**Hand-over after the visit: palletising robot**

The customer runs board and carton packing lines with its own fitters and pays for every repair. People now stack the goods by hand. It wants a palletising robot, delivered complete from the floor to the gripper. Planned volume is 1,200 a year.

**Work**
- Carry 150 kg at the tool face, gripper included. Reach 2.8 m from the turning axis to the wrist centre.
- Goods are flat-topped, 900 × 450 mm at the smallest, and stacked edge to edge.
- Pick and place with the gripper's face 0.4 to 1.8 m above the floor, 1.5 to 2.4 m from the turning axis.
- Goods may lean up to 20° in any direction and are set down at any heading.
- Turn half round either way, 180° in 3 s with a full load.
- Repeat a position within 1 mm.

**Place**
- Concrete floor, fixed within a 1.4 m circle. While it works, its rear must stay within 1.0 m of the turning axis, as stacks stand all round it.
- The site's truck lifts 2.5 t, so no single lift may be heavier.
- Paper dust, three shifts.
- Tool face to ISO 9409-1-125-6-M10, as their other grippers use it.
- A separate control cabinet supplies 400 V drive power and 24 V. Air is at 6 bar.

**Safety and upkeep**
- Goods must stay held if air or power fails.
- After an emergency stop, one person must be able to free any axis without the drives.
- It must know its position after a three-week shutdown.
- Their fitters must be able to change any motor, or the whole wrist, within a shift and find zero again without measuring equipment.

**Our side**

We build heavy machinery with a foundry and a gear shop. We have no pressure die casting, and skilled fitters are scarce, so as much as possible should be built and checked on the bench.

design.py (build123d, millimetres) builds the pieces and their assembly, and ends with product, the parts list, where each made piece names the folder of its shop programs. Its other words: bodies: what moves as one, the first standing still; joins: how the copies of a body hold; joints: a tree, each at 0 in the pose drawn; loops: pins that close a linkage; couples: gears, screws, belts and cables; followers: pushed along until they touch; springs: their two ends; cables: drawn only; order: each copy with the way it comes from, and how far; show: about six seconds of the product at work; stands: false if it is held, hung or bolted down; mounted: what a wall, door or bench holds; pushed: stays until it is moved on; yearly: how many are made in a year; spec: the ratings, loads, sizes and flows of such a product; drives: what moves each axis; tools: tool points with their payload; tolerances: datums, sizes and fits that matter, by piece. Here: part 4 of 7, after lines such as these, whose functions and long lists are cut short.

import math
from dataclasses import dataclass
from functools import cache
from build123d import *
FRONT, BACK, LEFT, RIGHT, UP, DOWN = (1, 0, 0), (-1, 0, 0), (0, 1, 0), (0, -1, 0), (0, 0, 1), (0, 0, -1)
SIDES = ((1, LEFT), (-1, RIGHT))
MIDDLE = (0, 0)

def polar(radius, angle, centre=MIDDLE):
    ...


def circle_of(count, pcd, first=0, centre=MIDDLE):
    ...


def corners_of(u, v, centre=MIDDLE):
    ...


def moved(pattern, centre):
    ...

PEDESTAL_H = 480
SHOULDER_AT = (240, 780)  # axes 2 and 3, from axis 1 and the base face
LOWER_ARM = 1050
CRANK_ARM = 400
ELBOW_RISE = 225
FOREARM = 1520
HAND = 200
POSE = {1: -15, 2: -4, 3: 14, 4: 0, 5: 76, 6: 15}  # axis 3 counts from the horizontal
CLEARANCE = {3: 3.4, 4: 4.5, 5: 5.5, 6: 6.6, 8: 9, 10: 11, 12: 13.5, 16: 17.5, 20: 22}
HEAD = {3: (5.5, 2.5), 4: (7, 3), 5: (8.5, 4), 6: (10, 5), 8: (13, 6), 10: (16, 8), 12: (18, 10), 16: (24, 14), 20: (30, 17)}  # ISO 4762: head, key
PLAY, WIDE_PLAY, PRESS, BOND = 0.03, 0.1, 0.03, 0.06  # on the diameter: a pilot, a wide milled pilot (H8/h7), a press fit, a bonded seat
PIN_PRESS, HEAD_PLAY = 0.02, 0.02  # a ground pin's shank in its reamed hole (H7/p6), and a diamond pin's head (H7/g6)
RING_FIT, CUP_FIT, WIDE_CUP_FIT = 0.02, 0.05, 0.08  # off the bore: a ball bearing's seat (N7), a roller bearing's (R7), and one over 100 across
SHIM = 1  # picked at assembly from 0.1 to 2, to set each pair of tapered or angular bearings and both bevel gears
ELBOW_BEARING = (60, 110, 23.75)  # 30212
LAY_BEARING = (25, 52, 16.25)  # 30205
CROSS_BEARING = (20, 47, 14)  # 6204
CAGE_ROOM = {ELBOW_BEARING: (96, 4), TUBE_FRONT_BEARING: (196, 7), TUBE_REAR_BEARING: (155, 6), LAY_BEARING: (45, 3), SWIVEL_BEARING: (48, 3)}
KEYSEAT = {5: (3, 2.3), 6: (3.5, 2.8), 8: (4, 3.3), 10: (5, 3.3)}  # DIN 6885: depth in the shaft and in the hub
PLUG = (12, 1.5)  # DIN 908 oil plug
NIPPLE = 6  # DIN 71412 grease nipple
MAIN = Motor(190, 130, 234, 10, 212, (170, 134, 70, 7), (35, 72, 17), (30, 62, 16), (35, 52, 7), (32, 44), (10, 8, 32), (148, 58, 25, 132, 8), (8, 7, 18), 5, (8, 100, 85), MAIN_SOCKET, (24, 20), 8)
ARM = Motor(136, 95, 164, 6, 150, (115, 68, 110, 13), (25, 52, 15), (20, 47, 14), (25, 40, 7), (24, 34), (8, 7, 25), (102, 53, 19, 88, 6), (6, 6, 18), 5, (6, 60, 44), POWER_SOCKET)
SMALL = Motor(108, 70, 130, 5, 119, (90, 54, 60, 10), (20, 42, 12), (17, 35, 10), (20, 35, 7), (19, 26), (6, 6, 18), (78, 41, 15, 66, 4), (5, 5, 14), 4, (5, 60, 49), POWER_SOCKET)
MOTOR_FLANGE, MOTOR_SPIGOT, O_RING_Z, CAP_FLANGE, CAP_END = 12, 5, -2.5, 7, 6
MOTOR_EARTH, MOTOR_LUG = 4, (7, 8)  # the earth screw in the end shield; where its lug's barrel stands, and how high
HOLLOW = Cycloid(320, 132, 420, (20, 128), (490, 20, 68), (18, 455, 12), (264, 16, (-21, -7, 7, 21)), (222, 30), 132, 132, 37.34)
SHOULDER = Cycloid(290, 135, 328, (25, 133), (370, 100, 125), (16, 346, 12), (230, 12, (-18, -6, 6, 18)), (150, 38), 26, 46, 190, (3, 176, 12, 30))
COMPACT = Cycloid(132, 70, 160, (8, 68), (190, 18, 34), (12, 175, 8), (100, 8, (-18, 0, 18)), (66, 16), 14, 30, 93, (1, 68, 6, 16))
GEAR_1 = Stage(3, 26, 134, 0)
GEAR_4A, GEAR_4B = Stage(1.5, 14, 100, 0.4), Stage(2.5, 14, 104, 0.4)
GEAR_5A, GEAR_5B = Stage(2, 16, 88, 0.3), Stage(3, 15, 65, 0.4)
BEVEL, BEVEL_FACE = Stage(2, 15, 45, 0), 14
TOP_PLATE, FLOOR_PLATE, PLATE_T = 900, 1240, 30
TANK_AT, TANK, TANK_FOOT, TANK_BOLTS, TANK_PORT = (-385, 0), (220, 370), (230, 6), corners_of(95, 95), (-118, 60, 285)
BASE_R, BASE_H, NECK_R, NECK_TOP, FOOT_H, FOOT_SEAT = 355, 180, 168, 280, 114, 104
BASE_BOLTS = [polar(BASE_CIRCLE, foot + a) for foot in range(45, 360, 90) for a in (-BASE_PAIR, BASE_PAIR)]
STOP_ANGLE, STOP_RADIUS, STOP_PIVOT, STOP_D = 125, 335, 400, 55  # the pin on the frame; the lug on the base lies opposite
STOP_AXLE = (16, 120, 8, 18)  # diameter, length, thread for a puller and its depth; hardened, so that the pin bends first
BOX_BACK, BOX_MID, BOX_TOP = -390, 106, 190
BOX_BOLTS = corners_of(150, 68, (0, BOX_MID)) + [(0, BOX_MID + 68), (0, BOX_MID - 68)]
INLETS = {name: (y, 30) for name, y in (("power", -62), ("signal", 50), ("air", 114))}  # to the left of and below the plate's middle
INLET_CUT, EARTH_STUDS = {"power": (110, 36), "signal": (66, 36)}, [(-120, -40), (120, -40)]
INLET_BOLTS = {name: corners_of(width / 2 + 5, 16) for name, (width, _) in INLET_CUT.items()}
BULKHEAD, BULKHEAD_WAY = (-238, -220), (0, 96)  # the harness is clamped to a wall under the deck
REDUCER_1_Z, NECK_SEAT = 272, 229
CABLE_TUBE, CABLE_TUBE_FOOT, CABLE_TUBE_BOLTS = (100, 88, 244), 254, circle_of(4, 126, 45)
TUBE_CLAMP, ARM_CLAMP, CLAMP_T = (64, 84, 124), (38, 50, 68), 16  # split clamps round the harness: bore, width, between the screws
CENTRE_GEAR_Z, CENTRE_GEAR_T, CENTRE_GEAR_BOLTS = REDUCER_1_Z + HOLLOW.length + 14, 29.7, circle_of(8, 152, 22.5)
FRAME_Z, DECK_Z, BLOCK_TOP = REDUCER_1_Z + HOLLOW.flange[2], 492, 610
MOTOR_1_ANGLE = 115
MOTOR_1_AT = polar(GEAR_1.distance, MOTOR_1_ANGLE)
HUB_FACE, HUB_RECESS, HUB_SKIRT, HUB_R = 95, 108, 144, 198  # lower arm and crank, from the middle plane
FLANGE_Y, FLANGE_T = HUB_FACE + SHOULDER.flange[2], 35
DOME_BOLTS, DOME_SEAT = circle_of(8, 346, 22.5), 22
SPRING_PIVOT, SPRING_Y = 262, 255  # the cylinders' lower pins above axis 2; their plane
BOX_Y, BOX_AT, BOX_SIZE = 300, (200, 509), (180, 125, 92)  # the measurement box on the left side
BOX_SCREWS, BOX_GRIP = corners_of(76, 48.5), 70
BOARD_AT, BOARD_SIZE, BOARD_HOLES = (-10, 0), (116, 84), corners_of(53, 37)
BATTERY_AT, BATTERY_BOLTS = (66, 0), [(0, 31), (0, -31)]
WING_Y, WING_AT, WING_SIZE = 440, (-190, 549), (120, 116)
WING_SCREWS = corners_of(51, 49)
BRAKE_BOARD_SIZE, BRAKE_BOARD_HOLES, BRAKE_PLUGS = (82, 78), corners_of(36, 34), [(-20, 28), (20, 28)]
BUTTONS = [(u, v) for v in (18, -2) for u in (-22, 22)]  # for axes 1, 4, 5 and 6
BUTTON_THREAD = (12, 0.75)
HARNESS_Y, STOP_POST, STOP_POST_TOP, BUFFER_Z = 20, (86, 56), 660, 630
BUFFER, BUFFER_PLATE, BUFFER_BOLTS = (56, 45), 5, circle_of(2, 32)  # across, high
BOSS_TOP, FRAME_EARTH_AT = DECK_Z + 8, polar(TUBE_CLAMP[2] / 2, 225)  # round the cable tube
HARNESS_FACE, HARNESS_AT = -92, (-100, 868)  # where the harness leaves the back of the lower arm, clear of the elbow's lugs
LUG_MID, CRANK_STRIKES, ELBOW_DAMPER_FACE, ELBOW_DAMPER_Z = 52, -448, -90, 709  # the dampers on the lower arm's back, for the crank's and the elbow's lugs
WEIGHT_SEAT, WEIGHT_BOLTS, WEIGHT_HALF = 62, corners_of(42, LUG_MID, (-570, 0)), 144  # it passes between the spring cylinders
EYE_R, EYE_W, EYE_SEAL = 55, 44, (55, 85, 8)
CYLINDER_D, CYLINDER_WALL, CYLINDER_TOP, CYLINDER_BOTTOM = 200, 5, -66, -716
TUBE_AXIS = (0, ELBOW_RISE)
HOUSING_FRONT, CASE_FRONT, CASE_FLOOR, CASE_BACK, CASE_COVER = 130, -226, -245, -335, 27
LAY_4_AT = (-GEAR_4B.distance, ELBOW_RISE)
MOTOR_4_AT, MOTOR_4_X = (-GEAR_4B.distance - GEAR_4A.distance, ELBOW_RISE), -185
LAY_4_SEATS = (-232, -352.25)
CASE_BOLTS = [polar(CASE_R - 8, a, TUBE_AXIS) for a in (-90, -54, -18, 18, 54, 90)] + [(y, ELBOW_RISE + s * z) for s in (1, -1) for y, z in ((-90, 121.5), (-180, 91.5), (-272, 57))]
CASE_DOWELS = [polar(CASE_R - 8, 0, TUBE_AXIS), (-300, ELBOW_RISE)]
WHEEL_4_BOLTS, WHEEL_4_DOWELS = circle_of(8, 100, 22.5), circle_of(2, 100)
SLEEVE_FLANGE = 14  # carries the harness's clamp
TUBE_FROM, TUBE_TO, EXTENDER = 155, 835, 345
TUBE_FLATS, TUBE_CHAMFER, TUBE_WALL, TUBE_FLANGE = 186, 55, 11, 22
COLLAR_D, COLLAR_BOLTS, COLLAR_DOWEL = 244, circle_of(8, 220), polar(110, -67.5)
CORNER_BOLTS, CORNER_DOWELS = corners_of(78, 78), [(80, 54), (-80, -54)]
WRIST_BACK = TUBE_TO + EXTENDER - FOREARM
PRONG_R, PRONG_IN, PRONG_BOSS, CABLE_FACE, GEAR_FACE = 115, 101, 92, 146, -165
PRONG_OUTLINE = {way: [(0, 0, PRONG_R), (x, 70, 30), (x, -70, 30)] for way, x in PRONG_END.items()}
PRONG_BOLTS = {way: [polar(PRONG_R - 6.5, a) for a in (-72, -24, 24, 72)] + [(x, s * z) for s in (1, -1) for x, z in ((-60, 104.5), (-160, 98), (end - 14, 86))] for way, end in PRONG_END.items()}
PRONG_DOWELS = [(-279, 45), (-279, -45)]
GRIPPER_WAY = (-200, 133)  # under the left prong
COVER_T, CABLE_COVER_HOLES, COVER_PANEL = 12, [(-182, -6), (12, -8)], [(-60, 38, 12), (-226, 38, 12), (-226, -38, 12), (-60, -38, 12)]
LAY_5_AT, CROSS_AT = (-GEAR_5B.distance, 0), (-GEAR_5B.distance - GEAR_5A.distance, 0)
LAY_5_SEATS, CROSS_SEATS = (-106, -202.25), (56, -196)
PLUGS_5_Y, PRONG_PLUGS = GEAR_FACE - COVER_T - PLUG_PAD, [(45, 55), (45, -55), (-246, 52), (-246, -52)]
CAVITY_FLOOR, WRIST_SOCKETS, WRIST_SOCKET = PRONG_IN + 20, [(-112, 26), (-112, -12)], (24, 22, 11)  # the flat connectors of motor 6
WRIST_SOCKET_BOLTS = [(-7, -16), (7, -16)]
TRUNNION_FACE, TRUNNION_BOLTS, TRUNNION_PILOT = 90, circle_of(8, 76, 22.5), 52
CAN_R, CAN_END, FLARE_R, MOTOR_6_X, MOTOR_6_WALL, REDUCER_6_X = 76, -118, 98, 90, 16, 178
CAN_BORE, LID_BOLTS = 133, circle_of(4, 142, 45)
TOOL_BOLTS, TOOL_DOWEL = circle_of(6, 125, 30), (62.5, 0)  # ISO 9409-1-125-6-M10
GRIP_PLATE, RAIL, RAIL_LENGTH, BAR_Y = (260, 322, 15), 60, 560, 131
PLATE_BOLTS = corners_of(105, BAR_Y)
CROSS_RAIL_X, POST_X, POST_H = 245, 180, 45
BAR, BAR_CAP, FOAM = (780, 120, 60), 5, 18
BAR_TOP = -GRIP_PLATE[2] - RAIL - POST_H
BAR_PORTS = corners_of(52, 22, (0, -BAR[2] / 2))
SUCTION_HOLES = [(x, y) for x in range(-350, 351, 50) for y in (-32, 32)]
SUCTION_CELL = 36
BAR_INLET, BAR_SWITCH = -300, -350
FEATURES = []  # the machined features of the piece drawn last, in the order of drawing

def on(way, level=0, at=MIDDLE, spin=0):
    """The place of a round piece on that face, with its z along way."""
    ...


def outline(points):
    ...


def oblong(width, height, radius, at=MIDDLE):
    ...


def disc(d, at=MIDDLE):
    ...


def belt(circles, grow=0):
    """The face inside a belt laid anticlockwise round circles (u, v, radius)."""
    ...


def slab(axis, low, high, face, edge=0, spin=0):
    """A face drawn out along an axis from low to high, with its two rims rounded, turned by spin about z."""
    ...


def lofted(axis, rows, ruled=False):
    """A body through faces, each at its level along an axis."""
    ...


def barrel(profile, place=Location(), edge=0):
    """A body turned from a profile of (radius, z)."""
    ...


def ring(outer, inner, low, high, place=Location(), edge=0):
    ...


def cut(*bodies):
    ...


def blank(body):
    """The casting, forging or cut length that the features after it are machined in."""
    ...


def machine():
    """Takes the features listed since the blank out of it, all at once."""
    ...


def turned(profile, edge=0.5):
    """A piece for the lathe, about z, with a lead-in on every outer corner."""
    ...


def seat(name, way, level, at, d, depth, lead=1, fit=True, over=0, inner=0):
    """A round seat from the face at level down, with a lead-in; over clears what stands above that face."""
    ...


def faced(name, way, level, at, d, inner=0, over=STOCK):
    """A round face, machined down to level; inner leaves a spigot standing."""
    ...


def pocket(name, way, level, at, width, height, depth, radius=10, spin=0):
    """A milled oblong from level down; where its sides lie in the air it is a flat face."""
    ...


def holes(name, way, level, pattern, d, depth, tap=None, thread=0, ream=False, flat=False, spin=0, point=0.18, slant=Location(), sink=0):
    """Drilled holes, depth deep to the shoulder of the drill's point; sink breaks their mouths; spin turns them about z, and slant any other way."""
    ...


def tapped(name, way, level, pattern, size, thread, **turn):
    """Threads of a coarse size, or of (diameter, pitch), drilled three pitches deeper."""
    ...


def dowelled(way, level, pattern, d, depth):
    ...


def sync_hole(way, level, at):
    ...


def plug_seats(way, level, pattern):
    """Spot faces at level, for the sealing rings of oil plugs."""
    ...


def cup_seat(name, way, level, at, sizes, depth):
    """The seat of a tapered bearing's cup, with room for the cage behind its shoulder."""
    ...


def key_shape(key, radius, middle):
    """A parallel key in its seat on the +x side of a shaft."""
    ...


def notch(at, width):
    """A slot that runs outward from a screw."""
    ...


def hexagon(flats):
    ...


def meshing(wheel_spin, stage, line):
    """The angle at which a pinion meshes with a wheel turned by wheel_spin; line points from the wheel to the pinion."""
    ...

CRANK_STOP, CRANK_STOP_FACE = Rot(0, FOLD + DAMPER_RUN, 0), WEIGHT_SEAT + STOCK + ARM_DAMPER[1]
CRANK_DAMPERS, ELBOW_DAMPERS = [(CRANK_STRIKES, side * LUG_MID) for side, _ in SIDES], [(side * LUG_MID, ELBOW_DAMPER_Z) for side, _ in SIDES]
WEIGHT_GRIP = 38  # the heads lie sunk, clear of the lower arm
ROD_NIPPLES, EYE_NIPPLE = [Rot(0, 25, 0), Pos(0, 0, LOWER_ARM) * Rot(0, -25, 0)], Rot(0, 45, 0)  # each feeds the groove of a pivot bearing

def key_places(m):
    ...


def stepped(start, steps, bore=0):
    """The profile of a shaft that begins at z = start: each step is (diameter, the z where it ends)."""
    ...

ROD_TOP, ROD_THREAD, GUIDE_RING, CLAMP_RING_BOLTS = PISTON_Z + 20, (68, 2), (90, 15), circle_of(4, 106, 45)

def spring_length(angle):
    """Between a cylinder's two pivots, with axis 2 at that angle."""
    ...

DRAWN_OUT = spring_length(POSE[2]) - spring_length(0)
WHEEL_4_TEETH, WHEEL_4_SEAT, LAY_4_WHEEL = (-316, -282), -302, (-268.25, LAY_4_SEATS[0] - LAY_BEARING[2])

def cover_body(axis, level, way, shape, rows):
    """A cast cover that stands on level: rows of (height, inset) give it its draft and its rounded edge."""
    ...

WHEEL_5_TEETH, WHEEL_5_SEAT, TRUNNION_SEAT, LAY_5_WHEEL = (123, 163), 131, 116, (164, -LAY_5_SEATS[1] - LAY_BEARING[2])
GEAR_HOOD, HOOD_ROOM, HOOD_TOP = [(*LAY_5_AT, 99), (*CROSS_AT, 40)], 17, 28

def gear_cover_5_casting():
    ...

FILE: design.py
@cache
def make_gear_cover_5():
    with BuildPart() as cover:
        blank(gear_cover_5_casting())
        plug_seats(RIGHT, PLUGS_5_Y, PRONG_PLUGS)
        tapped("oil plugs", RIGHT, PLUGS_5_Y, PRONG_PLUGS, PLUG, 12)
        pocket("joint face", LEFT, GEAR_FACE + 4, (-88, 0), 430, 250, 4)
        cup_seat("layshaft bearing seat", LEFT, GEAR_FACE - HOOD_ROOM, LAY_5_AT, LAY_BEARING, GEAR_FACE - HOOD_ROOM - LAY_5_SEATS[1] + SHIM)
        seat("cross shaft bearing seat", LEFT, GEAR_FACE - HOOD_ROOM, CROSS_AT, CROSS_BEARING[1] - RING_FIT, GEAR_FACE - HOOD_ROOM - CROSS_SEATS[1])
        seat("room for the inner ring", LEFT, CROSS_SEATS[1], CROSS_AT, 36, 1, lead=0, fit=False)
        dowelled(LEFT, GEAR_FACE, PRONG_DOWELS, 6, 9)
        holes("counterbores", RIGHT, GEAR_FACE - COVER_T - 1, PRONG_BOLTS[RIGHT], 11, 6, flat=True)
        holes("screw holes", RIGHT, GEAR_FACE - COVER_T + 5, PRONG_BOLTS[RIGHT], CLEARANCE[6], COVER_T - 5)
        machine()
    return cover.part


@cache
def cable_cover_casting():
    shape = PRONG_OUTLINE[LEFT]
    with BuildPart() as cover:
        add(cover_body("Y", CABLE_FACE, LEFT, shape, [(-3, 0.5), (COVER_T - 5, 0.8), (COVER_T - 3, 2.5), (COVER_T - 2, 6)]))
        add(barrel([(0, 7), (99, 7), (96, COVER_T + 2, 3), (0, COVER_T + 2)], on(LEFT, CABLE_FACE)))
        add(cover_body("Y", CABLE_FACE, LEFT, COVER_PANEL, [(7, 0), (COVER_T + 2, 3)]))  # a raised panel runs back from the disc
        cut(cover_body("Y", CABLE_FACE, LEFT, shape, [(-4, 15), (3, 16), (5, 19)]))
    return cover.part


@cache
def make_cable_cover():
    with BuildPart() as cover:
        blank(cable_cover_casting())
        tapped("blanking plugs", LEFT, CABLE_FACE + COVER_T + 2, CABLE_COVER_HOLES, PLUG, 14)
        pocket("joint face", RIGHT, CABLE_FACE - 4, (-76, 0), 410, 250, 4)
        holes("counterbores", LEFT, CABLE_FACE + COVER_T - 1, PRONG_BOLTS[LEFT], 11, 4, flat=True)
        holes("screw holes", LEFT, CABLE_FACE + COVER_T - 5, PRONG_BOLTS[LEFT], CLEARANCE[6], COVER_T - 5)
        machine()
    return cover.part


# ================================================================ axis 6 and the covers of the frame
@cache
def make_can_lid():
    with BuildPart() as lid:  # z points out of the can
        pilot = (CAN_BORE - WIDE_PLAY) / 2
        turned([(60, -4), (pilot, -4), (pilot, 0), (CAN_R, 0), (CAN_R, 4), (65.5, 4), (64, 14, 7), (0, 14), (0, 9), (58, 9, 4)])
        holes("screw holes", DOWN, 0, LID_BOLTS, CLEARANCE[5], 4)
        machine()
    return lid.part


@cache
def make_tool_flange():
    with BuildPart() as flange:  # ISO 9409-1-125-6-M10; z = 0 is the tool face
        back = REDUCER_6_X - HAND
        turned([(0, back), (COMPACT.carrier / 2 + PLAY / 2, back), (COMPACT.carrier / 2 + PLAY / 2, back - 4), (80, back - 4), (80, 0), (40, 0), (40, -8), (0, -8)], 1)
        tapped("tool screws", UP, 0, TOOL_BOLTS, 10, 28)
        holes("counterbores", UP, 0, COMPACT.posts, 14, 9, flat=True)
        holes("screw holes", UP, -9, COMPACT.posts, CLEARANCE[8], -9 - back)
        dowelled(UP, 0, [TOOL_DOWEL], 10, 12)
        dowelled(DOWN, back, COMPACT.dowels, COMPACT.pins[2], COMPACT.pins[3] / 2 + 1)
        sync_hole(BACK, -80, (0, back / 2))
        machine()
    return flange.part


@cache
def measurement_box_casting():
    width, height, depth = BOX_SIZE
    rows = lambda wall: [(z, oblong(width - 2 * (inset + wall), height - 2 * (inset + wall), 24 - inset - wall)) for z, inset in ((-3 - wall, 0), (depth - 12 - wall, 2.5), (depth - 4 - wall, 5), (depth - wall, 12))]
    with BuildPart() as box:
        add(lofted("Z", rows(0), ruled=True))
        cut(lofted("Z", rows(5), ruled=True))
        add([slab("Z", -3, BOX_GRIP, notch(at, 13)) & lofted("Z", rows(2), ruled=True) for at in BOX_SCREWS])
        add([slab("Z", BOX_GRIP - 6, depth, notch(at, 24)) & lofted("Z", rows(2), ruled=True) for at in BOX_SCREWS])
        cut(*[slab("Z", BOX_GRIP + 1.5, depth + 1, notch(at, 15)) for at in BOX_SCREWS])
    return box.part


@cache
def make_measurement_box():
    with BuildPart() as box:
        blank(measurement_box_casting())
        pocket("rim", DOWN, -4, MIDDLE, BOX_SIZE[0] + 20, BOX_SIZE[1] + 20, 4)
        faced("stub of the sprue", UP, BOX_SIZE[2], MIDDLE, 30, over=3)
        holes("spot faces", UP, BOX_GRIP + 2, BOX_SCREWS, 11, 2, flat=True)
        holes("screw holes", UP, BOX_GRIP, BOX_SCREWS, CLEARANCE[6], BOX_GRIP)
        machine()
    return box.part


@cache
def make_brake_lid():
    with BuildPart() as lid:
        with BuildSketch():
            RectangleRounded(WING_SIZE[0] - 4, WING_SIZE[1] - 4, 12)
            for pattern, d in ((WING_SCREWS, CLEARANCE[5]), (BRAKE_BOARD_HOLES, CLEARANCE[3])):
                with Locations(*pattern):
                    Circle(d / 2, mode=Mode.SUBTRACT)
        FEATURES.clear()
        extrude(amount=3)
        tapped("buttons", UP, 3, BUTTONS, BUTTON_THREAD, 5)
        machine()
    return lid.part


def circuit_board(size, pattern):
    with BuildPart() as board:
        with BuildSketch():
            Rectangle(*size)
            with Locations(*pattern):
                Circle(1.6, mode=Mode.SUBTRACT)
        extrude(amount=1.6)
    return board.part


@cache
def make_measurement_board():
    return circuit_board(BOARD_SIZE, BOARD_HOLES)


@cache
def make_brake_board():
    return circuit_board(BRAKE_BOARD_SIZE, BRAKE_BOARD_HOLES)


# ================================================================ gripper
RAIL_Z = -GRIP_PLATE[2] - RAIL / 2
EJECTOR_X, FILTER_AT, SENSOR_X = -140, (80, -52), 410
EJECTOR_BOLTS, SENSOR_BOLTS = [(-20, 0), (20, 0)], [(0, -20), (0, 20)]


@cache
def make_gripper_plate():
    with BuildPart() as blank_plate:
        with BuildSketch():
            RectangleRounded(*GRIP_PLATE[:2], 12)
            Circle(38, mode=Mode.SUBTRACT)
        extrude(amount=-GRIP_PLATE[2])
    with BuildPart() as plate:
        blank(blank_plate.part)
        holes("rail screws", UP, 0, PLATE_BOLTS, CLEARANCE[8], GRIP_PLATE[2])
        seat("centring ring", UP, 0, MIDDLE, 80, 6)
        holes("flange screws", UP, 0, TOOL_BOLTS, CLEARANCE[10], GRIP_PLATE[2])
        dowelled(UP, 0, [TOOL_DOWEL], 10, GRIP_PLATE[2])
        machine()
    return plate.part


@cache
def make_centring_ring():
    with BuildPart() as centre:
        turned(stepped(-6, [(80 + PRESS, 0), (80 - PLAY, 7)], 64), 0.8)
    return centre.part


def rail_section():
    """A 60 x 60 profile with four T-slots."""
    slot = [(RAIL / 2, -5), (RAIL / 2 - 5, -5), (RAIL / 2 - 5, -12), (RAIL / 2 - 10, -12), (13, -5), (13, 5), (RAIL / 2 - 10, 12), (RAIL / 2 - 5, 12), (RAIL / 2 - 5, 5), (RAIL / 2, 5), (RAIL / 2, RAIL / 2 - 3), (RAIL / 2 - 3, RAIL / 2)]
    return [p for turn in (lambda u, v: (u, v), lambda u, v: (-v, u), lambda u, v: (-u, -v), lambda u, v: (v, -u)) for p in (turn(*q) for q in slot)]


RAIL_CORE = 10.2


def rail_length(length):
    with BuildPart() as rail:
        add(slab("X", -length / 2, length / 2, outline(rail_section())))
        cut(slab("X", -length / 2, length / 2, disc(RAIL_CORE)))
    return rail.part


@cache
def make_rail():
    """One of the two rails along the bars; the far one is turned end for end."""
    with BuildPart() as rail:
        blank(rail_length(RAIL_LENGTH))
        tapped("plate screws", UP, 13, [(x, 0) for x, y in PLATE_BOLTS if y > 0], 8, 29)
        holes("post screws", UP, RAIL / 2, [(POST_X, 0), (-POST_X, 0)], CLEARANCE[10], RAIL)
        holes("cross rail screws", LEFT, RAIL / 2, [(CROSS_RAIL_X, 0), (-CROSS_RAIL_X, 0)], CLEARANCE[12], RAIL)
        tapped("ejector or filter screws", LEFT, 13, moved(EJECTOR_BOLTS, (EJECTOR_X, 0)), 6, 29)
        machine()
    return rail.part


@cache
def make_cross_rail():
    half = BAR_Y - RAIL / 2
    with BuildPart() as rail:
        blank(rail_length(2 * half))
        for side, way in ((1, FRONT), (-1, BACK)):
            tapped("rail screws", way, side * half, [MIDDLE], 12, 32)
        tapped("sensor bracket screws", DOWN, -13, [(v, u) for u, v in SENSOR_BOLTS], 6, 29)
        machine()
    return rail.part


@cache
def make_rail_cap():
    with BuildPart() as cap:
        add([slab("Z", 0, 4, oblong(RAIL, RAIL, 4)), ring(RAIL_CORE + 0.08, 0, -12, 0)])
    return cap.part


@cache
def make_post():
    with BuildPart() as post:
        turned(stepped(0, [(40, 8), (26, POST_H - 8), (40, POST_H)], CLEARANCE[10]), 1)
    return post.part


def bar_section():
    """The outline of a suction bar and of its vacuum chamber; its top lies at 0."""
    w, h = BAR[1] / 2, BAR[2]
    outer = [(w, -3), (w - 3, 0), (3 - w, 0), (-w, -3), (-w, -h), (w, -h)]
    half = [(w - 15, 4 - h), (w - 15, 15 - h), (w - 4, 15 - h), (w - 4, -15), (w - 15, -15), (w - 15, -4), (16, -4), (12, -24)]
    return outer, half + [(-u, v) for u, v in half[::-1]]


@cache
def bar_length():
    outer, chamber = bar_section()
    with BuildPart() as bar:
        add(slab("X", -BAR[0] / 2, BAR[0] / 2, outline(outer)))
        cut(slab("X", -BAR[0] / 2, BAR[0] / 2, outline(chamber)))
    return bar.part


@cache
def make_suction_bar():
    with BuildPart() as bar:
        blank(bar_length())
        holes("suction holes", DOWN, -BAR[2], SUCTION_HOLES, 1.5, 5)  # narrow, so that a few open cells don't break the vacuum
        tapped("post screws", UP, 0, [(POST_X, 0), (-POST_X, 0)], 10, 16)
        tapped("vacuum port", UP, 0, [(BAR_INLET, 0)], (16, 1.5), 28)
        tapped("vacuum switch", UP, 0, [(BAR_SWITCH, 0)], PLUG, 28)
        for side, way in ((1, FRONT), (-1, BACK)):
            tapped("end cap screws", way, side * BAR[0] / 2, BAR_PORTS, 5, 14)
        machine()
    return bar.part


@cache
def make_bar_cap():
    with BuildPart() as cap:
        with BuildSketch():
            RectangleRounded(BAR[1], BAR[2], 3)
            with Locations(*moved(BAR_PORTS, (0, BAR[2] / 2))):
                Circle(CLEARANCE[5] / 2, mode=Mode.SUBTRACT)
        extrude(amount=BAR_CAP)
    return cap.part


@cache
def make_foam_pad():
    with BuildPart() as pad:
        with BuildSketch():
            RectangleRounded(BAR[0], BAR[1], 5)
            with Locations(*SUCTION_HOLES):
                RectangleRounded(SUCTION_CELL, SUCTION_CELL, 8, mode=Mode.SUBTRACT)
        extrude(amount=FOAM)
    return pad.part


@cache
def make_sensor_bracket():
    with BuildPart() as plate:
        with BuildSketch():
            add(belt([(SENSOR_X - CROSS_RAIL_X, 0, 18), (-8, 22, 12), (-8, -22, 12)]))
            with Locations(*SENSOR_BOLTS):
                Circle(CLEARANCE[6] / 2, mode=Mode.SUBTRACT)
        FEATURES.clear()
        extrude(amount=6)
        tapped("sensor", UP, 6, [(SENSOR_X - CROSS_RAIL_X, 0)], (18, 1), 8)
        machine()
    return plate.part


@cache
def make_height_sensor():
    return barrel([(0, -150), (8, -150), (8, -140), (5, -138), (5, -96), (9, -96), (9, 0), (9, 6), (13, 6), (13, 12), (7, 14), (7, 30), (0, 30)])


@cache
def make_ejector():
    with BuildPart() as ejector:  # it bears on y = 0
        add([slab("Y", 0, 62, oblong(130, 70, 8), 3), ring(46, 0, 60, 150, on(BACK, 0, (39, 0)), 4), ring(30, 0, 60, 96, on(FRONT, 0, (37, 0)), 2)])  # nozzle block, silencer, non-return valve
        add([slab("Z", 35, 66, oblong(56, 17, 3, (20, y)), 2) for y in (22, 40)])  # suction and blow-off valves
        cut(*[ring(CLEARANCE[6], 0, 0, 62, on(LEFT, 0, at)) for at in EJECTOR_BOLTS])
    return ejector.part


@cache
def make_filter():
    with BuildPart() as unit:  # it bears on y = 0
        add([slab("Y", -8, 0, oblong(118, 40, 4, (25, 0))), slab("Y", -40, -7, oblong(10, 40, 2, (FILTER_AT[0] - 1, 0)))])
        add(barrel([(0, -30), (22, -30, 8), (26, 14), (40, 20), (40, 100, 10), (0, 100)], on(UP, 0, FILTER_AT)))
        cut(*[ring(CLEARANCE[6], 0, 0, 8, on(RIGHT, 0, at)) for at in EJECTOR_BOLTS])
    return unit.part


@cache
def make_vacuum_switch():
    with BuildPart() as switch:
        add([ring(PLUG[0], 0, -10, 0), slab("Z", 0, 7, hexagon(19)), ring(18, 0, 7, 38, edge=1), ring(10, 0, 38, 48, edge=1)])
    return switch.part


@cache
def make_hose_fitting():
    with BuildPart() as fitting:
        add([ring(16, 0, -10, 0), slab("Z", 0, 7, hexagon(21)), ring(19, 0, 7, 24, edge=1)])
        cut(ring(10, 0, -10, 24))
    return fitting.part


# ================================================================ standard parts
@cache
def make_screw(size, length):
    head, key = HEAD[size]
    with BuildPart() as screw:
        add(barrel([(0, -length), (size / 2, -length, -0.1 * size), (size / 2, 0), (head / 2, 0), (head / 2, size, -0.1 * size), (0, size)]))
        cut(slab("Z", 0.45 * size, size, hexagon(key)))
    return screw.part


@cache
def make_dowel(d, length):
    return ring(d, 0, 0, length, edge=0.1 * d)


@cache
def make_diamond_pin(d, length):
    """Its shank is pressed in; its head slides, is relieved, and bears along y only."""
    relief = disc(d + 2) - outline([(0.42 * d, 0), (0, 0.8 * d), (-0.42 * d, 0), (0, -0.8 * d)])
    with BuildPart() as pin:
        add(make_dowel(d + PIN_PRESS, length / 2))
        add(ring(d - HEAD_PLAY, 0, length / 4, length, edge=0.1 * d) - [slab("Z", 0, length, face) for face in relief.faces()])
    return pin.part


@cache
def make_stop_axle():
    d, length, size, depth = STOP_AXLE
    with BuildPart() as axle:
        add(make_dowel(d + PIN_PRESS, length))
        cut(ring(size, 0, length - depth, length))
    return axle.part


@cache
def make_key(key):
    return key_shape(key, KEYSEAT[key[0]][0], 0)


@cache
def make_oil_plug():
    with BuildPart() as plug:
        add([ring(PLUG[0], 0, -8, 0), ring(17, 0, 0, 3)])
        cut(slab("Z", -4, 3, hexagon(6)))
    return plug.part


@cache
def make_lock_nut(d, outer, height):
    with BuildPart() as nut:
        add(barrel([(d / 2, 0), (outer / 2 - 4, 0), (outer / 2, 2.5), (outer / 2, height), (d / 2, height)]))
        cut(*[slab("Z", 0, height, oblong(6, 6, 0, (outer / 2, 0)), 0, angle) for angle in (0, 90, 180, 270)])
    return nut.part


@cache
def make_shaft_seal(sizes):
    r, outer, w = sizes[0] / 2, sizes[1] / 2, sizes[2]
    return barrel([(r + 1.5, 0), (outer, 0, -0.6), (outer, w, -0.6), (outer - 1.5, w), (outer - 1.5, 0.3 * w), (r + 2.5, 0.3 * w), (r + 2.5, 0.9 * w), (r + 1.5, 0.9 * w), (r, 0.7 * w), (r + 1.5, 0.3 * w)])


@cache
def make_o_ring(bore, cord):
    with BuildPart() as seal:
        Torus((bore + cord) / 2, cord / 2)
    return seal.part


def race(sizes):
    return (sizes[0] + sizes[1]) / 4, (sizes[1] - sizes[0]) / 2


@cache
def make_outer_ring(sizes):
    """Of a ball, crossed roller or spherical roller bearing."""
    (middle, wall), width = race(sizes), sizes[2]
    return barrel([(middle + 0.2 * wall, 0), (sizes[1] / 2, 0, -0.6), (sizes[1] / 2, width, -0.6), (middle + 0.2 * wall, width), (middle + 0.2 * wall, 0.75 * width), (middle + 0.32 * wall, 0.6 * width),
                   (middle + 0.32 * wall, 0.4 * width), (middle + 0.2 * wall, 0.25 * width)])


@cache
def make_sealed_outer_ring(sizes):
    """With a seal on each side, whose lip runs on the inner ring."""
    (middle, wall), width = race(sizes), sizes[2]
    with BuildPart() as outer:
        add([make_outer_ring(sizes), *[ring(2 * middle + 0.5 * wall, 2 * middle - 0.4 * wall + 0.06, z, z + 1.2) for z in (0.6, width - 1.8)]])
    return outer.part


@cache
def make_inner_ring(sizes):
    """With the track of its rolling elements."""
    (middle, wall), width = race(sizes), sizes[2]
    track = [(middle - 0.2 * wall, 0.12 * width), (middle + 0.2 * wall - 0.03, 0.25 * width), (middle + 0.32 * wall - 0.03, 0.4 * width)]
    return barrel([(sizes[0] / 2, 0, -0.6), (middle - 0.2 * wall, 0), *track, *[(r, width - z) for r, z in track[::-1]], (middle - 0.2 * wall, width), (sizes[0] / 2, width, -0.6)])


@cache
def make_cup(sizes):
    """The outer ring of a tapered roller bearing; its back lies on z = 0."""
    (middle, wall), width = race(sizes), 0.8 * sizes[2]
    return barrel([(middle + 0.12 * wall, 0), (sizes[1] / 2, 0, -1), (sizes[1] / 2, width), (middle + 0.36 * wall, width)])


@cache
def make_cone(sizes):
    """The inner ring of a tapered roller bearing with the track of its rollers and the rim of their cage; its back lies at the bearing's width."""
    (middle, wall), width = race(sizes), sizes[2]
    track = lambda z: middle + 0.12 * wall + 0.24 * wall * z / (0.8 * width) - 0.03
    return barrel([(sizes[0] / 2, 0.08 * width), (middle - 0.08 * wall, 0.08 * width), (middle - 0.08 * wall, -0.06 * width), (middle + 0.04 * wall, -0.06 * width),
                   (middle + 0.04 * wall, 0.14 * width), (track(0.14 * width), 0.14 * width), (track(0.78 * width), 0.78 * width), (middle - 0.08 * wall, 0.86 * width),
                   (middle - 0.08 * wall, width), (sizes[0] / 2, width, -1)])


BASE_WASHER, POST_WASHER, RAIL_WASHER = (21, 37, 3), (10.5, 30, 2.5), (13, 37, 3)
LAY_SHIM, TUBE_SHIM, TILT_SHIM = (CAGE_ROOM[LAY_BEARING][0], 51.8, SHIM), (120.2, 150, SHIM), (100.2, 120, SHIM)
PINION_SHIM, CROSS_SHIM = (17, 23.9, SHIM), (20.1, 28, SHIM)  # they set the bevel gears' mounting distances, and 0.05 of float in the cross shaft


@cache
def make_washer(sizes):
    return ring(sizes[1], sizes[0], 0, sizes[2])


@cache
def make_nut():
    with BuildPart() as nut:
        add(slab("Z", 0, 5.2, hexagon(10)))
        cut(ring(6, 0, 0, 5.2))
    return nut.part


@cache
def make_earth_lug():
    with BuildPart() as lug:
        add([slab("Z", 0, 1, belt([(0, 0, 6), (0, -16, 4)])), ring(6, 0, 0, 10, on(UP, 0, (0, -16)))])
        cut(ring(CLEARANCE[6], 0, 0, 1))
    return lug.part


@cache
def make_harness_clamp(sizes):
    bore, width, span = sizes
    with BuildPart() as clamp:
        add(slab("Z", 0, CLAMP_T, belt([(span / 2, 0, 8), (0, width / 2 - 20, 20), (-span / 2, 0, 8), (0, 20 - width / 2, 20)])))
        add(ring(width, 0, 0, CLAMP_T))
        cut(barrel([(0, 0), (bore / 2 + 2, 0), (bore / 2, 3), (bore / 2, CLAMP_T - 3), (bore / 2 + 2, CLAMP_T), (0, CLAMP_T)]), *[ring(CLEARANCE[6], 0, 0, CLAMP_T, on(UP, 0, at)) for at in circle_of(2, span)])
    return clamp.part


@cache
def make_grommet(hole):
    return barrel([(hole / 2 - 1.8, -15), (hole / 2, -15), (hole / 2, 0), (hole / 2 + 2.5, 0), (hole / 2 + 2.5, 2.5), (hole / 2 - 1.8, 2.5)])


@cache
def make_sealing_washer():
    return ring(ELBOW_BEARING[1] - 2, ELBOW_BEARING[0] + 0.2, 0, 1)


@cache
def make_end_cap(d):
    return barrel([(0, 5), (d / 2 - 2, 5), (d / 2 - 2, 0), (d / 2, 0, -0.6), (d / 2, 7), (0, 7)])


@cache
def make_damper(sizes):
    d, height, stud = sizes
    return barrel([(0, -18), (stud / 2, -18), (stud / 2, 0), (d / 2, 0), (d / 2, height, 4), (0, height)])


@cache
def make_buffer():
    side, height = BUFFER
    with BuildPart() as buffer:
        add(slab("Z", 0, height, oblong(side, side, 5)))
        fillet(buffer.faces().sort_by(Axis.Z)[-1].edges(), 2)
        cut(*[ring(d, 0, low, height, on(UP, 0, at)) for at in BUFFER_BOLTS for d, low in ((CLEARANCE[6], 0), (11, BUFFER_PLATE))])
    return buffer.part


@cache
def make_grease_nipple():
    with BuildPart() as nipple:
        add([ring(NIPPLE, 0, -5.5, 0), slab("Z", 0, 3, hexagon(7)), barrel([(0, 3), (2.4, 3), (2.4, 6), (3.25, 7.5), (2, 10), (0, 10)])])
    return nipple.part


@cache
def make_brake_button():
    """Its pins stand in the board, and its cap lies sunk in a guard."""
    return barrel([(0, -14), (BUTTON_THREAD[0] / 2, -14), (BUTTON_THREAD[0] / 2, 3), (9, 3), (9, 8, -0.8), (6.5, 8), (6.5, 4), (5.5, 4), (5.5, 6.5, 1), (0, 6.5)])


@cache
def make_wing_seal():
    return ring(18, 14, 0, 14, edge=0.6)


@cache
def make_wrist_socket():
    length, width, height = WRIST_SOCKET
    with BuildPart() as socket:
        add([slab("Z", 0, height, oblong(length, width, 1)), slab("Z", 0, 3, oblong(length, 12, 2, (0, width / 2 + 4)))])
        cut(slab("X", -length / 2, 8 - length / 2, oblong(width - 4, height - 4, 1, (0, height / 2))), *[ring(CLEARANCE[3], 0, 0, 3, on(UP, 0, (u, -v))) for u, v in WRIST_SOCKET_BOLTS])
    return socket.part


@cache
def make_wrist_plug():
    length, width, height = WRIST_SOCKET
    with BuildPart() as plug:  # it passes the way beside motor 5
        add([slab("X", -length, -length / 2, oblong(width, height - 1, 1, (0, height / 2))), slab("X", -length / 2, 8 - length / 2, oblong(width - 4.1, height - 4.1, 1, (0, height / 2)))])
    return plug.part


@cache
def make_standoff():
    with BuildPart() as post:
        add([slab("Z", 0, 10, hexagon(5.5)), ring(3, 0, -6, 0)])
        cut(ring(3, 0, 3, 10))
    return post.part


@cache
def make_spacer_nut():
    with BuildPart() as post:
        add(slab("Z", 0, 14, hexagon(5.5)))
        cut(ring(3, 0, 0, 14))
    return post.part


@cache
def make_battery():
    with BuildPart() as pack:
        add([slab("Z", 0, 48, oblong(20, 52, 6), 2), slab("Z", 0, 3, oblong(12, 72, 5))])
        cut(*[ring(CLEARANCE[4], 0, 0, 3, on(UP, 0, at)) for at in BATTERY_BOLTS])
    return pack.part


@cache
def make_inlet(name):
    width, height = INLET_CUT[name]
    with BuildPart() as socket:
        add([slab("Z", 0, 4, oblong(width + 20, height + 8, 4)), slab("Z", -22, 28, oblong(width - 2, height - 2, 4))])
        cut(slab("Z", 10, 28, oblong(width - 8, height - 8, 2)), *[ring(CLEARANCE[4], 0, 0, 4, on(UP, 0, at)) for at in INLET_BOLTS[name]])
    return socket.part


@cache
def make_air_inlet():
    with BuildPart() as fitting:
        add([ring(PLUG[0], 0, -14, 0), slab("Z", 0, 7, hexagon(19)), ring(15, 0, 7, 26, edge=1)])
        cut(ring(8, 0, -14, 26))
    return fitting.part


@cache
def make_air_tank():
    (d, height), (foot, thick), (x, y, top) = TANK, TANK_FOOT, TANK_PORT
    with BuildPart() as tank:
        add([slab("Z", 0, thick, oblong(foot, foot, 20)), barrel([(0, thick - 1), (d / 2, thick - 1), (d / 2, height, 60), (0, height)])])
        add([ring(14, 0, 80, -x, on(BACK, 0, (y, top - 25))), ring(16, 0, top - 35, top, on(UP, 0, (x, y)))])  # outlet
        add([ring(26, 0, 80, 150, on(BACK, 0, (-y, top - 25))), ring(24, 0, top - 25, top + 50, on(UP, 0, (x - 7, -y)))])  # non-return valve, pressure switch
        cut(*[ring(CLEARANCE[10], 0, 0, thick, on(UP, 0, at)) for at in TANK_BOLTS])
    return tank.part


# ================================================================ where everything stands
GROUND = Rot(0, 0, -90)
BASE = Pos(0, 0, PEDESTAL_H) * GROUND
FRAME = BASE * Rot(0, 0, POSE[1])
AXIS_2 = FRAME * Pos(SHOULDER_AT[0], 0, SHOULDER_AT[1])
LOWER, CRANK = AXIS_2 * Rot(0, POSE[2], 0), AXIS_2 * Rot(0, POSE[3], 0)
ROD = CRANK * Pos(-CRANK_ARM, 0, 0) * Rot(0, POSE[2] - POSE[3], 0)
UPPER = LOWER * Pos(0, 0, LOWER_ARM) * Rot(0, POSE[3] - POSE[2], 0)
TUBE = UPPER * Pos(0, 0, ELBOW_RISE) * Rot(POSE[4], 0, 0)
WRIST = TUBE * Pos(FOREARM, 0, 0)
TILT = WRIST * Rot(0, POSE[5], 0)
TOOL = TILT * Pos(HAND, 0, 0) * Rot(0, -90, 0) * Rot(0, 0, POSE[6])
FLIP = Rot(180, 0, 0)


def up(z):
    return Pos(0, 0, z)


def seats(link, way, level, pattern):
    return [link * on(way, level, at) for at in pattern]


def both(link, level, at=MIDDLE, spin=0):
    """A place on the left side and its twin on the right, each with its z outward."""
    return [link * on(way, side * level, at, spin) for side, way in SIDES]


def within(places, level, pattern=(MIDDLE,), way=UP):
    return [place * on(way, level, at) for place in places for at in pattern]


def key_place(key, d, middle):
    return Pos(d / 2 - KEYSEAT[key[0]][0], 0, middle)


# Each gear is turned until it meshes with the one that it drives.
SPIN_LAY_4, SPIN_LAY_5 = meshing(POSE[4], GEAR_4B, 180), meshing(-POSE[5], GEAR_5B, 180)
SPIN_CROSS = meshing(SPIN_LAY_5, GEAR_5A, 180)
SPIN_BEVEL = meshing(SPIN_CROSS, BEVEL, 180) + 180
LAY_4, LAY_5, CROSS = UPPER * on(FRONT, 0, LAY_4_AT, SPIN_LAY_4), WRIST * on(RIGHT, 0, LAY_5_AT, SPIN_LAY_5), WRIST * on(RIGHT, 0, CROSS_AT, SPIN_CROSS)
SHAFT_4 = TUBE * on(FRONT)

# By axis: the motor's size and its seat, and how far its housing and its rotor are turned on that.
MOTOR = {1: MAIN, 2: MAIN, 3: MAIN, 4: ARM, 5: ARM, 6: SMALL}

MOTOR_SEAT = dict(zip(MOTOR, [FRAME * on(UP, BLOCK_TOP, MOTOR_1_AT), *both(AXIS_2, FLANGE_Y + FLANGE_T), UPPER * on(FRONT, MOTOR_4_X, MOTOR_4_AT), WRIST * on(BACK, WRIST_BACK), TILT * on(BACK, MOTOR_6_X)]))
MOTOR_SPIN = {1: 90, 4: 90, 5: 180, 6: 180}
MOTOR_AT = {axis: place * Rot(0, 0, MOTOR_SPIN.get(axis, 0)) for axis, place in MOTOR_SEAT.items()}
ROTOR_SPIN = {1: meshing(0, GEAR_1, MOTOR_1_ANGLE), 4: meshing(SPIN_LAY_4, GEAR_4A, 180), 5: SPIN_BEVEL}
ROTOR_AT = {axis: place * Rot(0, 0, ROTOR_SPIN.get(axis, 0)) for axis, place in MOTOR_SEAT.items()}
STATORS = {m: [MOTOR_AT[axis] for axis in MOTOR if MOTOR[axis] is m] for m in (MAIN, ARM, SMALL)}
ROTORS = {m: [ROTOR_AT[axis] for axis in MOTOR if MOTOR[axis] is m] for m in STATORS}
PLUG_SPIN = 180

CASES = {HOLLOW: [FRAME * up(REDUCER_1_Z)], SHOULDER: both(AXIS_2, HUB_FACE), COMPACT: [TILT * on(BACK, REDUCER_6_X)]}
CARRIERS = {HOLLOW: [BASE * up(REDUCER_1_Z)], SHOULDER: [LOWER * on(LEFT, HUB_FACE), CRANK * on(RIGHT, -HUB_FACE)], COMPACT: [TOOL * up(HAND - REDUCER_6_X)]}
# Beside a pilot, which centres, the lands of a diamond pin bear round the axis.
CARRIER_PINS = {c: [carrier * on(UP, -c.pins[3] / 2, (u, v), math.degrees(math.atan2(v, u))) for carrier in CARRIERS[c] for u, v in c.dowels] for c in (SHOULDER, COMPACT)}
CORNER_LINE = math.degrees(math.atan2(*CORNER_DOWELS[0][::-1]))  # the lands of a diamond pin bear across the line to its round dowel
COVER_PINS = [UPPER * on(BACK, CASE_BACK + 11.5, CASE_DOWELS[1]), WRIST * on(RIGHT, GEAR_FACE + 11.5, PRONG_DOWELS[1], 90)]
FLANGE_PINS = [TUBE * on(FRONT, TUBE_TO - 13, CORNER_DOWELS[1], CORNER_LINE), WRIST * on(BACK, WRIST_BACK + 13, CORNER_DOWELS[1], -CORNER_LINE)]
STOP = FRAME * Rot(0, 0, STOP_ANGLE) * Pos(STOP_RADIUS, 0, STOP_PIVOT)
CONNECTORS = BASE * on(BACK, BOX_BACK, (0, BOX_MID))
BOX, WING = FRAME * on(LEFT, BOX_Y, BOX_AT), FRAME * on(LEFT, WING_Y, WING_AT)
FLANGES, DOMES = both(AXIS_2, FLANGE_Y), both(AXIS_2, FLANGE_Y + FLANGE_T)

ELBOW_AT = polar(LOWER_ARM, 90 - POSE[2])
LEAN = math.degrees(math.atan2(ELBOW_AT[0], ELBOW_AT[1] - SPRING_PIVOT))
CYLINDERS = [AXIS_2 * Pos(ELBOW_AT[0], side * SPRING_Y, ELBOW_AT[1]) * Rot(0, LEAN, 0) for side, _ in SIDES]
PULL_RODS = within(CYLINDERS, -DRAWN_OUT)
LOW_EYES = [place * up(-spring_length(POSE[2])) * Rot(0, 180, 0) for place in CYLINDERS]
ELBOW_ENDS, SPRING_PINS = both(UPPER, 0), both(AXIS_2, 0, (0, SPRING_PIVOT))
ROD_SHAFTS = [link * on(LEFT, 0, (-CRANK_ARM, 0)) for link in (CRANK, UPPER)]
EYES = [place * on(LEFT) for place in (ROD, ROD * up(LOWER_ARM), *CYLINDERS, *LOW_EYES)]

RAILS = [TOOL * Pos(0, side * BAR_Y, RAIL_Z) * Rot(0, 0, 90 - 90 * side) for side, _ in SIDES]
CROSS_RAILS = [TOOL * Pos(side * CROSS_RAIL_X, 0, RAIL_Z) * Rot(0, 0, 90) for side, _ in SIDES]
BARS = [TOOL * Pos(0, side * BAR_Y, BAR_TOP) for side, _ in SIDES]
BAR_ENDS = [bar * on(way, way[0] * BAR[0] / 2, (0, -BAR[2] / 2)) for bar in BARS for way in (FRONT, BACK)]
POSTS = corners_of(POST_X, BAR_Y)
EJECTOR, FILTER = TOOL * Pos(EJECTOR_X, BAR_Y + RAIL / 2, RAIL_Z), TOOL * Pos(-EJECTOR_X, -BAR_Y - RAIL / 2, RAIL_Z)
BRACKET = TOOL * Pos(CROSS_RAIL_X, 0, RAIL_Z - RAIL / 2 - 6)
INLET_PLACES = {name: CONNECTORS * on(UP, 4, place) for name, place in INLETS.items()}
BOARD, BRAKE_BOARD = BOX * on(UP, 10, BOARD_AT), WING * up(-15.6)
TUBE_CLAMPS = [BASE * on(BACK, BULKHEAD[0], BULKHEAD_WAY), FRAME * on(UP, BOSS_TOP)]
SLEEVE_END = CASE_BACK - CASE_COVER - SLEEVE_FLANGE
ARM_CLAMPS = [FRAME * on(UP, STOP_POST_TOP, (SHOULDER_AT[0], HARNESS_Y)), LOWER * on(BACK, HARNESS_FACE, HARNESS_AT, 90), UPPER * on(BACK, SLEEVE_END, TUBE_AXIS)]
WRIST_CONNECTORS = seats(WRIST, LEFT, CAVITY_FLOOR, WRIST_SOCKETS)
BUFFERS = [FRAME * on(way, SHOULDER_AT[0] + way[0] * STOP_POST[0] / 2, (HARNESS_Y, BUFFER_Z)) for way in (FRONT, BACK)]
LARGE_DAMPERS = seats(LOWER * CRANK_STOP, DOWN, CRANK_STOP_FACE, CRANK_DAMPERS) + seats(LOWER, BACK, ELBOW_DAMPER_FACE, ELBOW_DAMPERS)
NIPPLES = [ROD * slant * on(BACK, -EYE_R - 3) for slant in ROD_NIPPLES] + [eye * EYE_NIPPLE * on(FRONT, EYE_R + 1) for eye in CYLINDERS + LOW_EYES]
WRIST_GROMMET = WRIST * on(DOWN, -105.5, GRIPPER_WAY)
EARTH, FRAME_EARTH = seats(CONNECTORS, DOWN, 0, EARTH_STUDS), FRAME * on(UP, BOSS_TOP, FRAME_EARTH_AT, 45)

SIZE_NAME = {MAIN: "Main", ARM: "Arm", SMALL: "Hand"}
SCREWS = {  # ISO 4762, class 8.8 in the pedestal's mild steel and 12.9 wherever else a joint carries an axis's torque: size, length, and where the heads bear
    "Base screw": (20, 140, seats(BASE, UP, FOOT_SEAT + BASE_WASHER[2], BASE_BOLTS)),
    "Tank screw": (10, 25, seats(GROUND, UP, PLATE_T + TANK_FOOT[1], moved(TANK_BOLTS, TANK_AT))),
    "Connector plate screw": (6, 12, seats(BASE, BACK, BOX_BACK - 4, BOX_BOLTS)),
    "Connector screw": (4, 8, [place for name, pattern in INLET_BOLTS.items() for place in seats(INLET_PLACES[name], UP, 4, pattern)]),
    "Earth screw": (6, 16, within(EARTH, 1)),
    "Bonding screw": (6, 10, [FRAME_EARTH * up(1)]),
    "Buffer screw": (6, 16, within(BUFFERS, BUFFER_PLATE, BUFFER_BOLTS)),
    "Clamp screw": (6, 25, within(TUBE_CLAMPS, CLAMP_T, circle_of(2, TUBE_CLAMP[2])) + within(ARM_CLAMPS, CLAMP_T, circle_of(2, ARM_CLAMP[2]))),
    "Cable tube screw": (6, 20, seats(BASE, UP, CABLE_TUBE_FOOT + 10, CABLE_TUBE_BOLTS)),
    "Neck screw": (16, 70, seats(BASE, DOWN, NECK_SEAT, HOLLOW.posts)),
    "Turning ring screw": (12, 70, within(CASES[HOLLOW], HOLLOW.flange[1], HOLLOW.rim, DOWN)),
    "Centre gear screw": (8, 40, seats(FRAME, UP, CENTRE_GEAR_Z + CENTRE_GEAR_T, CENTRE_GEAR_BOLTS)),
    "Hub screw": (12, 140, within(CARRIERS[SHOULDER], SHOULDER.length - 14, SHOULDER.posts)),
    "Motor flange screw": (12, 80, within(FLANGES, FLANGE_T, SHOULDER.rim)),
    "Dome screw": (8, 35, within(DOMES, DOME_SEAT, DOME_BOLTS)),
    "Box screw": (6, 80, seats(BOX, UP, BOX_GRIP, BOX_SCREWS)),
    "Board screw": (3, 6, seats(BOARD, UP, 1.6, BOARD_HOLES) + seats(BRAKE_BOARD, DOWN, 0, BRAKE_BOARD_HOLES)),
    "Battery screw": (4, 10, seats(BOX, UP, 3, moved(BATTERY_BOLTS, BATTERY_AT))),
    "Spacer screw": (3, 8, seats(WING, UP, 3, BRAKE_BOARD_HOLES)),
    "Brake lid screw": (5, 12, seats(WING, UP, 3, WING_SCREWS)),
    "Counterweight screw": (20, 70, seats(CRANK, UP, WEIGHT_SEAT + WEIGHT_GRIP, WEIGHT_BOLTS)),
    "Clamp ring screw": (5, 12, within(CYLINDERS, CYLINDER_BOTTOM - 4, CLAMP_RING_BOLTS, DOWN)),
    "Wheel 4 screw": (10, 80, seats(SHAFT_4, DOWN, WHEEL_4_SEAT, WHEEL_4_BOLTS)),
    "Gear cover 4 screw": (6, 25, seats(UPPER, BACK, CASE_BACK - 11, CASE_BOLTS)),
    "Collar screw": (12, 40, seats(TUBE, FRONT, TUBE_FROM + 18, COLLAR_BOLTS)),
    "Extender screw": (12, 40, seats(TUBE, FRONT, TUBE_TO + TUBE_FLANGE, CORNER_BOLTS) + seats(WRIST, BACK, WRIST_BACK - TUBE_FLANGE, CORNER_BOLTS)),
    "Wheel 5 screw": (10, 55, seats(TILT, RIGHT, -WHEEL_5_SEAT, TRUNNION_BOLTS)),
    "Trunnion screw": (10, 40, seats(TILT, LEFT, TRUNNION_SEAT, TRUNNION_BOLTS)),
    "Gear cover 5 screw": (6, 16, seats(WRIST, RIGHT, GEAR_FACE - COVER_T + 5, PRONG_BOLTS[RIGHT])),
    "Cable cover screw": (6, 16, seats(WRIST, LEFT, CABLE_FACE + COVER_T - 5, PRONG_BOLTS[LEFT])),
    "Wrist socket screw": (3, 8, [place for at in WRIST_SOCKETS for place in seats(WRIST, LEFT, CAVITY_FLOOR + 3, moved(WRIST_SOCKET_BOLTS, at))]),
    "Can lid screw": (5, 12, seats(TILT, BACK, CAN_END - 4, LID_BOLTS)),
    "Reducer 6 screw": (8, 30, within(CASES[COMPACT], COMPACT.flange[1], COMPACT.rim, DOWN)),
    "Tool flange screw": (8, 25, seats(TOOL, DOWN, 9, COMPACT.posts)),
    "Gripper screw": (10, 35, seats(TOOL, DOWN, -GRIP_PLATE[2], TOOL_BOLTS)),
    "Rail screw": (8, 55, seats(TOOL, UP, 0, PLATE_BOLTS)),
    "Cross rail screw": (12, 90, [TOOL * on(way, side * (BAR_Y + RAIL / 2 + RAIL_WASHER[2]), (x, RAIL_Z)) for side, way in SIDES for x in (CROSS_RAIL_X, -CROSS_RAIL_X)]),
    "Post screw": (10, 120, seats(TOOL, UP, POST_WASHER[2] - GRIP_PLATE[2], POSTS)),
    "Bar cap screw": (5, 16, within(BAR_ENDS, BAR_CAP, moved(BAR_PORTS, (0, BAR[2] / 2)))),
    "Ejector screw": (6, 90, seats(EJECTOR, LEFT, 62, EJECTOR_BOLTS)),
    "Filter screw": (6, 35, seats(FILTER, RIGHT, -8, EJECTOR_BOLTS)),
    "Bracket screw": (6, 35, seats(BRACKET, DOWN, 0, SENSOR_BOLTS)),
    "Resolver screw": (3, 8, [place for m in STATORS for place in within(STATORS[m], m.brake_to + 3, m.resolver_bolts)]),
}
for motor, (holding, braking) in {MAIN: (25, 70), ARM: (25, 65), SMALL: (20, 50)}.items():
    SCREWS[f"{SIZE_NAME[motor]} motor screw"] = (motor.bolt, holding, within(STATORS[motor], MOTOR_FLANGE, motor.bolts))
    SCREWS[f"{SIZE_NAME[motor]} brake screw"] = (motor.brake[4], braking, within(STATORS[motor], motor.brake_to, motor.brake_bolts))
    SCREWS[f"{SIZE_NAME[motor]} cap screw"] = (motor.cap_screw, 25, within(STATORS[motor], motor.brake_from + CAP_FLANGE, motor.cap_bolts))
    SCREWS[f"{SIZE_NAME[motor]} earth screw"] = (MOTOR_EARTH, 10, within(STATORS[motor], motor.brake_from + 1, [motor.earth]))
    SCREWS[f"{SIZE_NAME[motor]} pinion screw"] = (*motor.pinion_screw[:2], within(ROTORS[motor], motor.pinion_head, way=DOWN))


def at(places, piece):
    return [place * piece for place in places]


def screws(name):
    size, length, places = SCREWS[name]
    return at(places, make_screw(size, length))


def washers(name, sizes):
    return at(within(SCREWS[name][2], -sizes[2]), make_washer(sizes))


def windings(m):
    return [place * end for place in STATORS[m] for end in (on(DOWN, m.stack_from), up(m.stack_to))]


def shaft_keys(m):
    return [place * key_place(m.key, m.end[0], key_places(m)[0]) for place in ROTORS[m]]


def brake_keys(m):
    return [place * key_place(m.brake_key, m.brake[2], key_places(m)[1]) for place in ROTORS[m]]


def socket_places(which):
    return [MOTOR_AT[axis] * on(UP, m.overall, m.sockets[which], PLUG_SPIN) for axis, m in MOTOR.items()]


def disc_places(c):
    return [place * up(z + 0.5) for place in CARRIERS[c] for z in (c.plate, c.length / 2)]


def shaft_places(c):
    return within(CARRIERS[c], 0, circle_of(3, c.shafts[0]))


LAY_BEARINGS = [UPPER * on(BACK, LAY_4_SEATS[0], LAY_4_AT), UPPER * on(FRONT, LAY_4_SEATS[1], LAY_4_AT), WRIST * on(RIGHT, LAY_5_SEATS[0], LAY_5_AT), WRIST * on(LEFT, LAY_5_SEATS[1], LAY_5_AT)]
CROSS_BEARINGS = [WRIST * on(LEFT, CROSS_SEATS[0], CROSS_AT), WRIST * on(LEFT, CROSS_SEATS[1], CROSS_AT)]
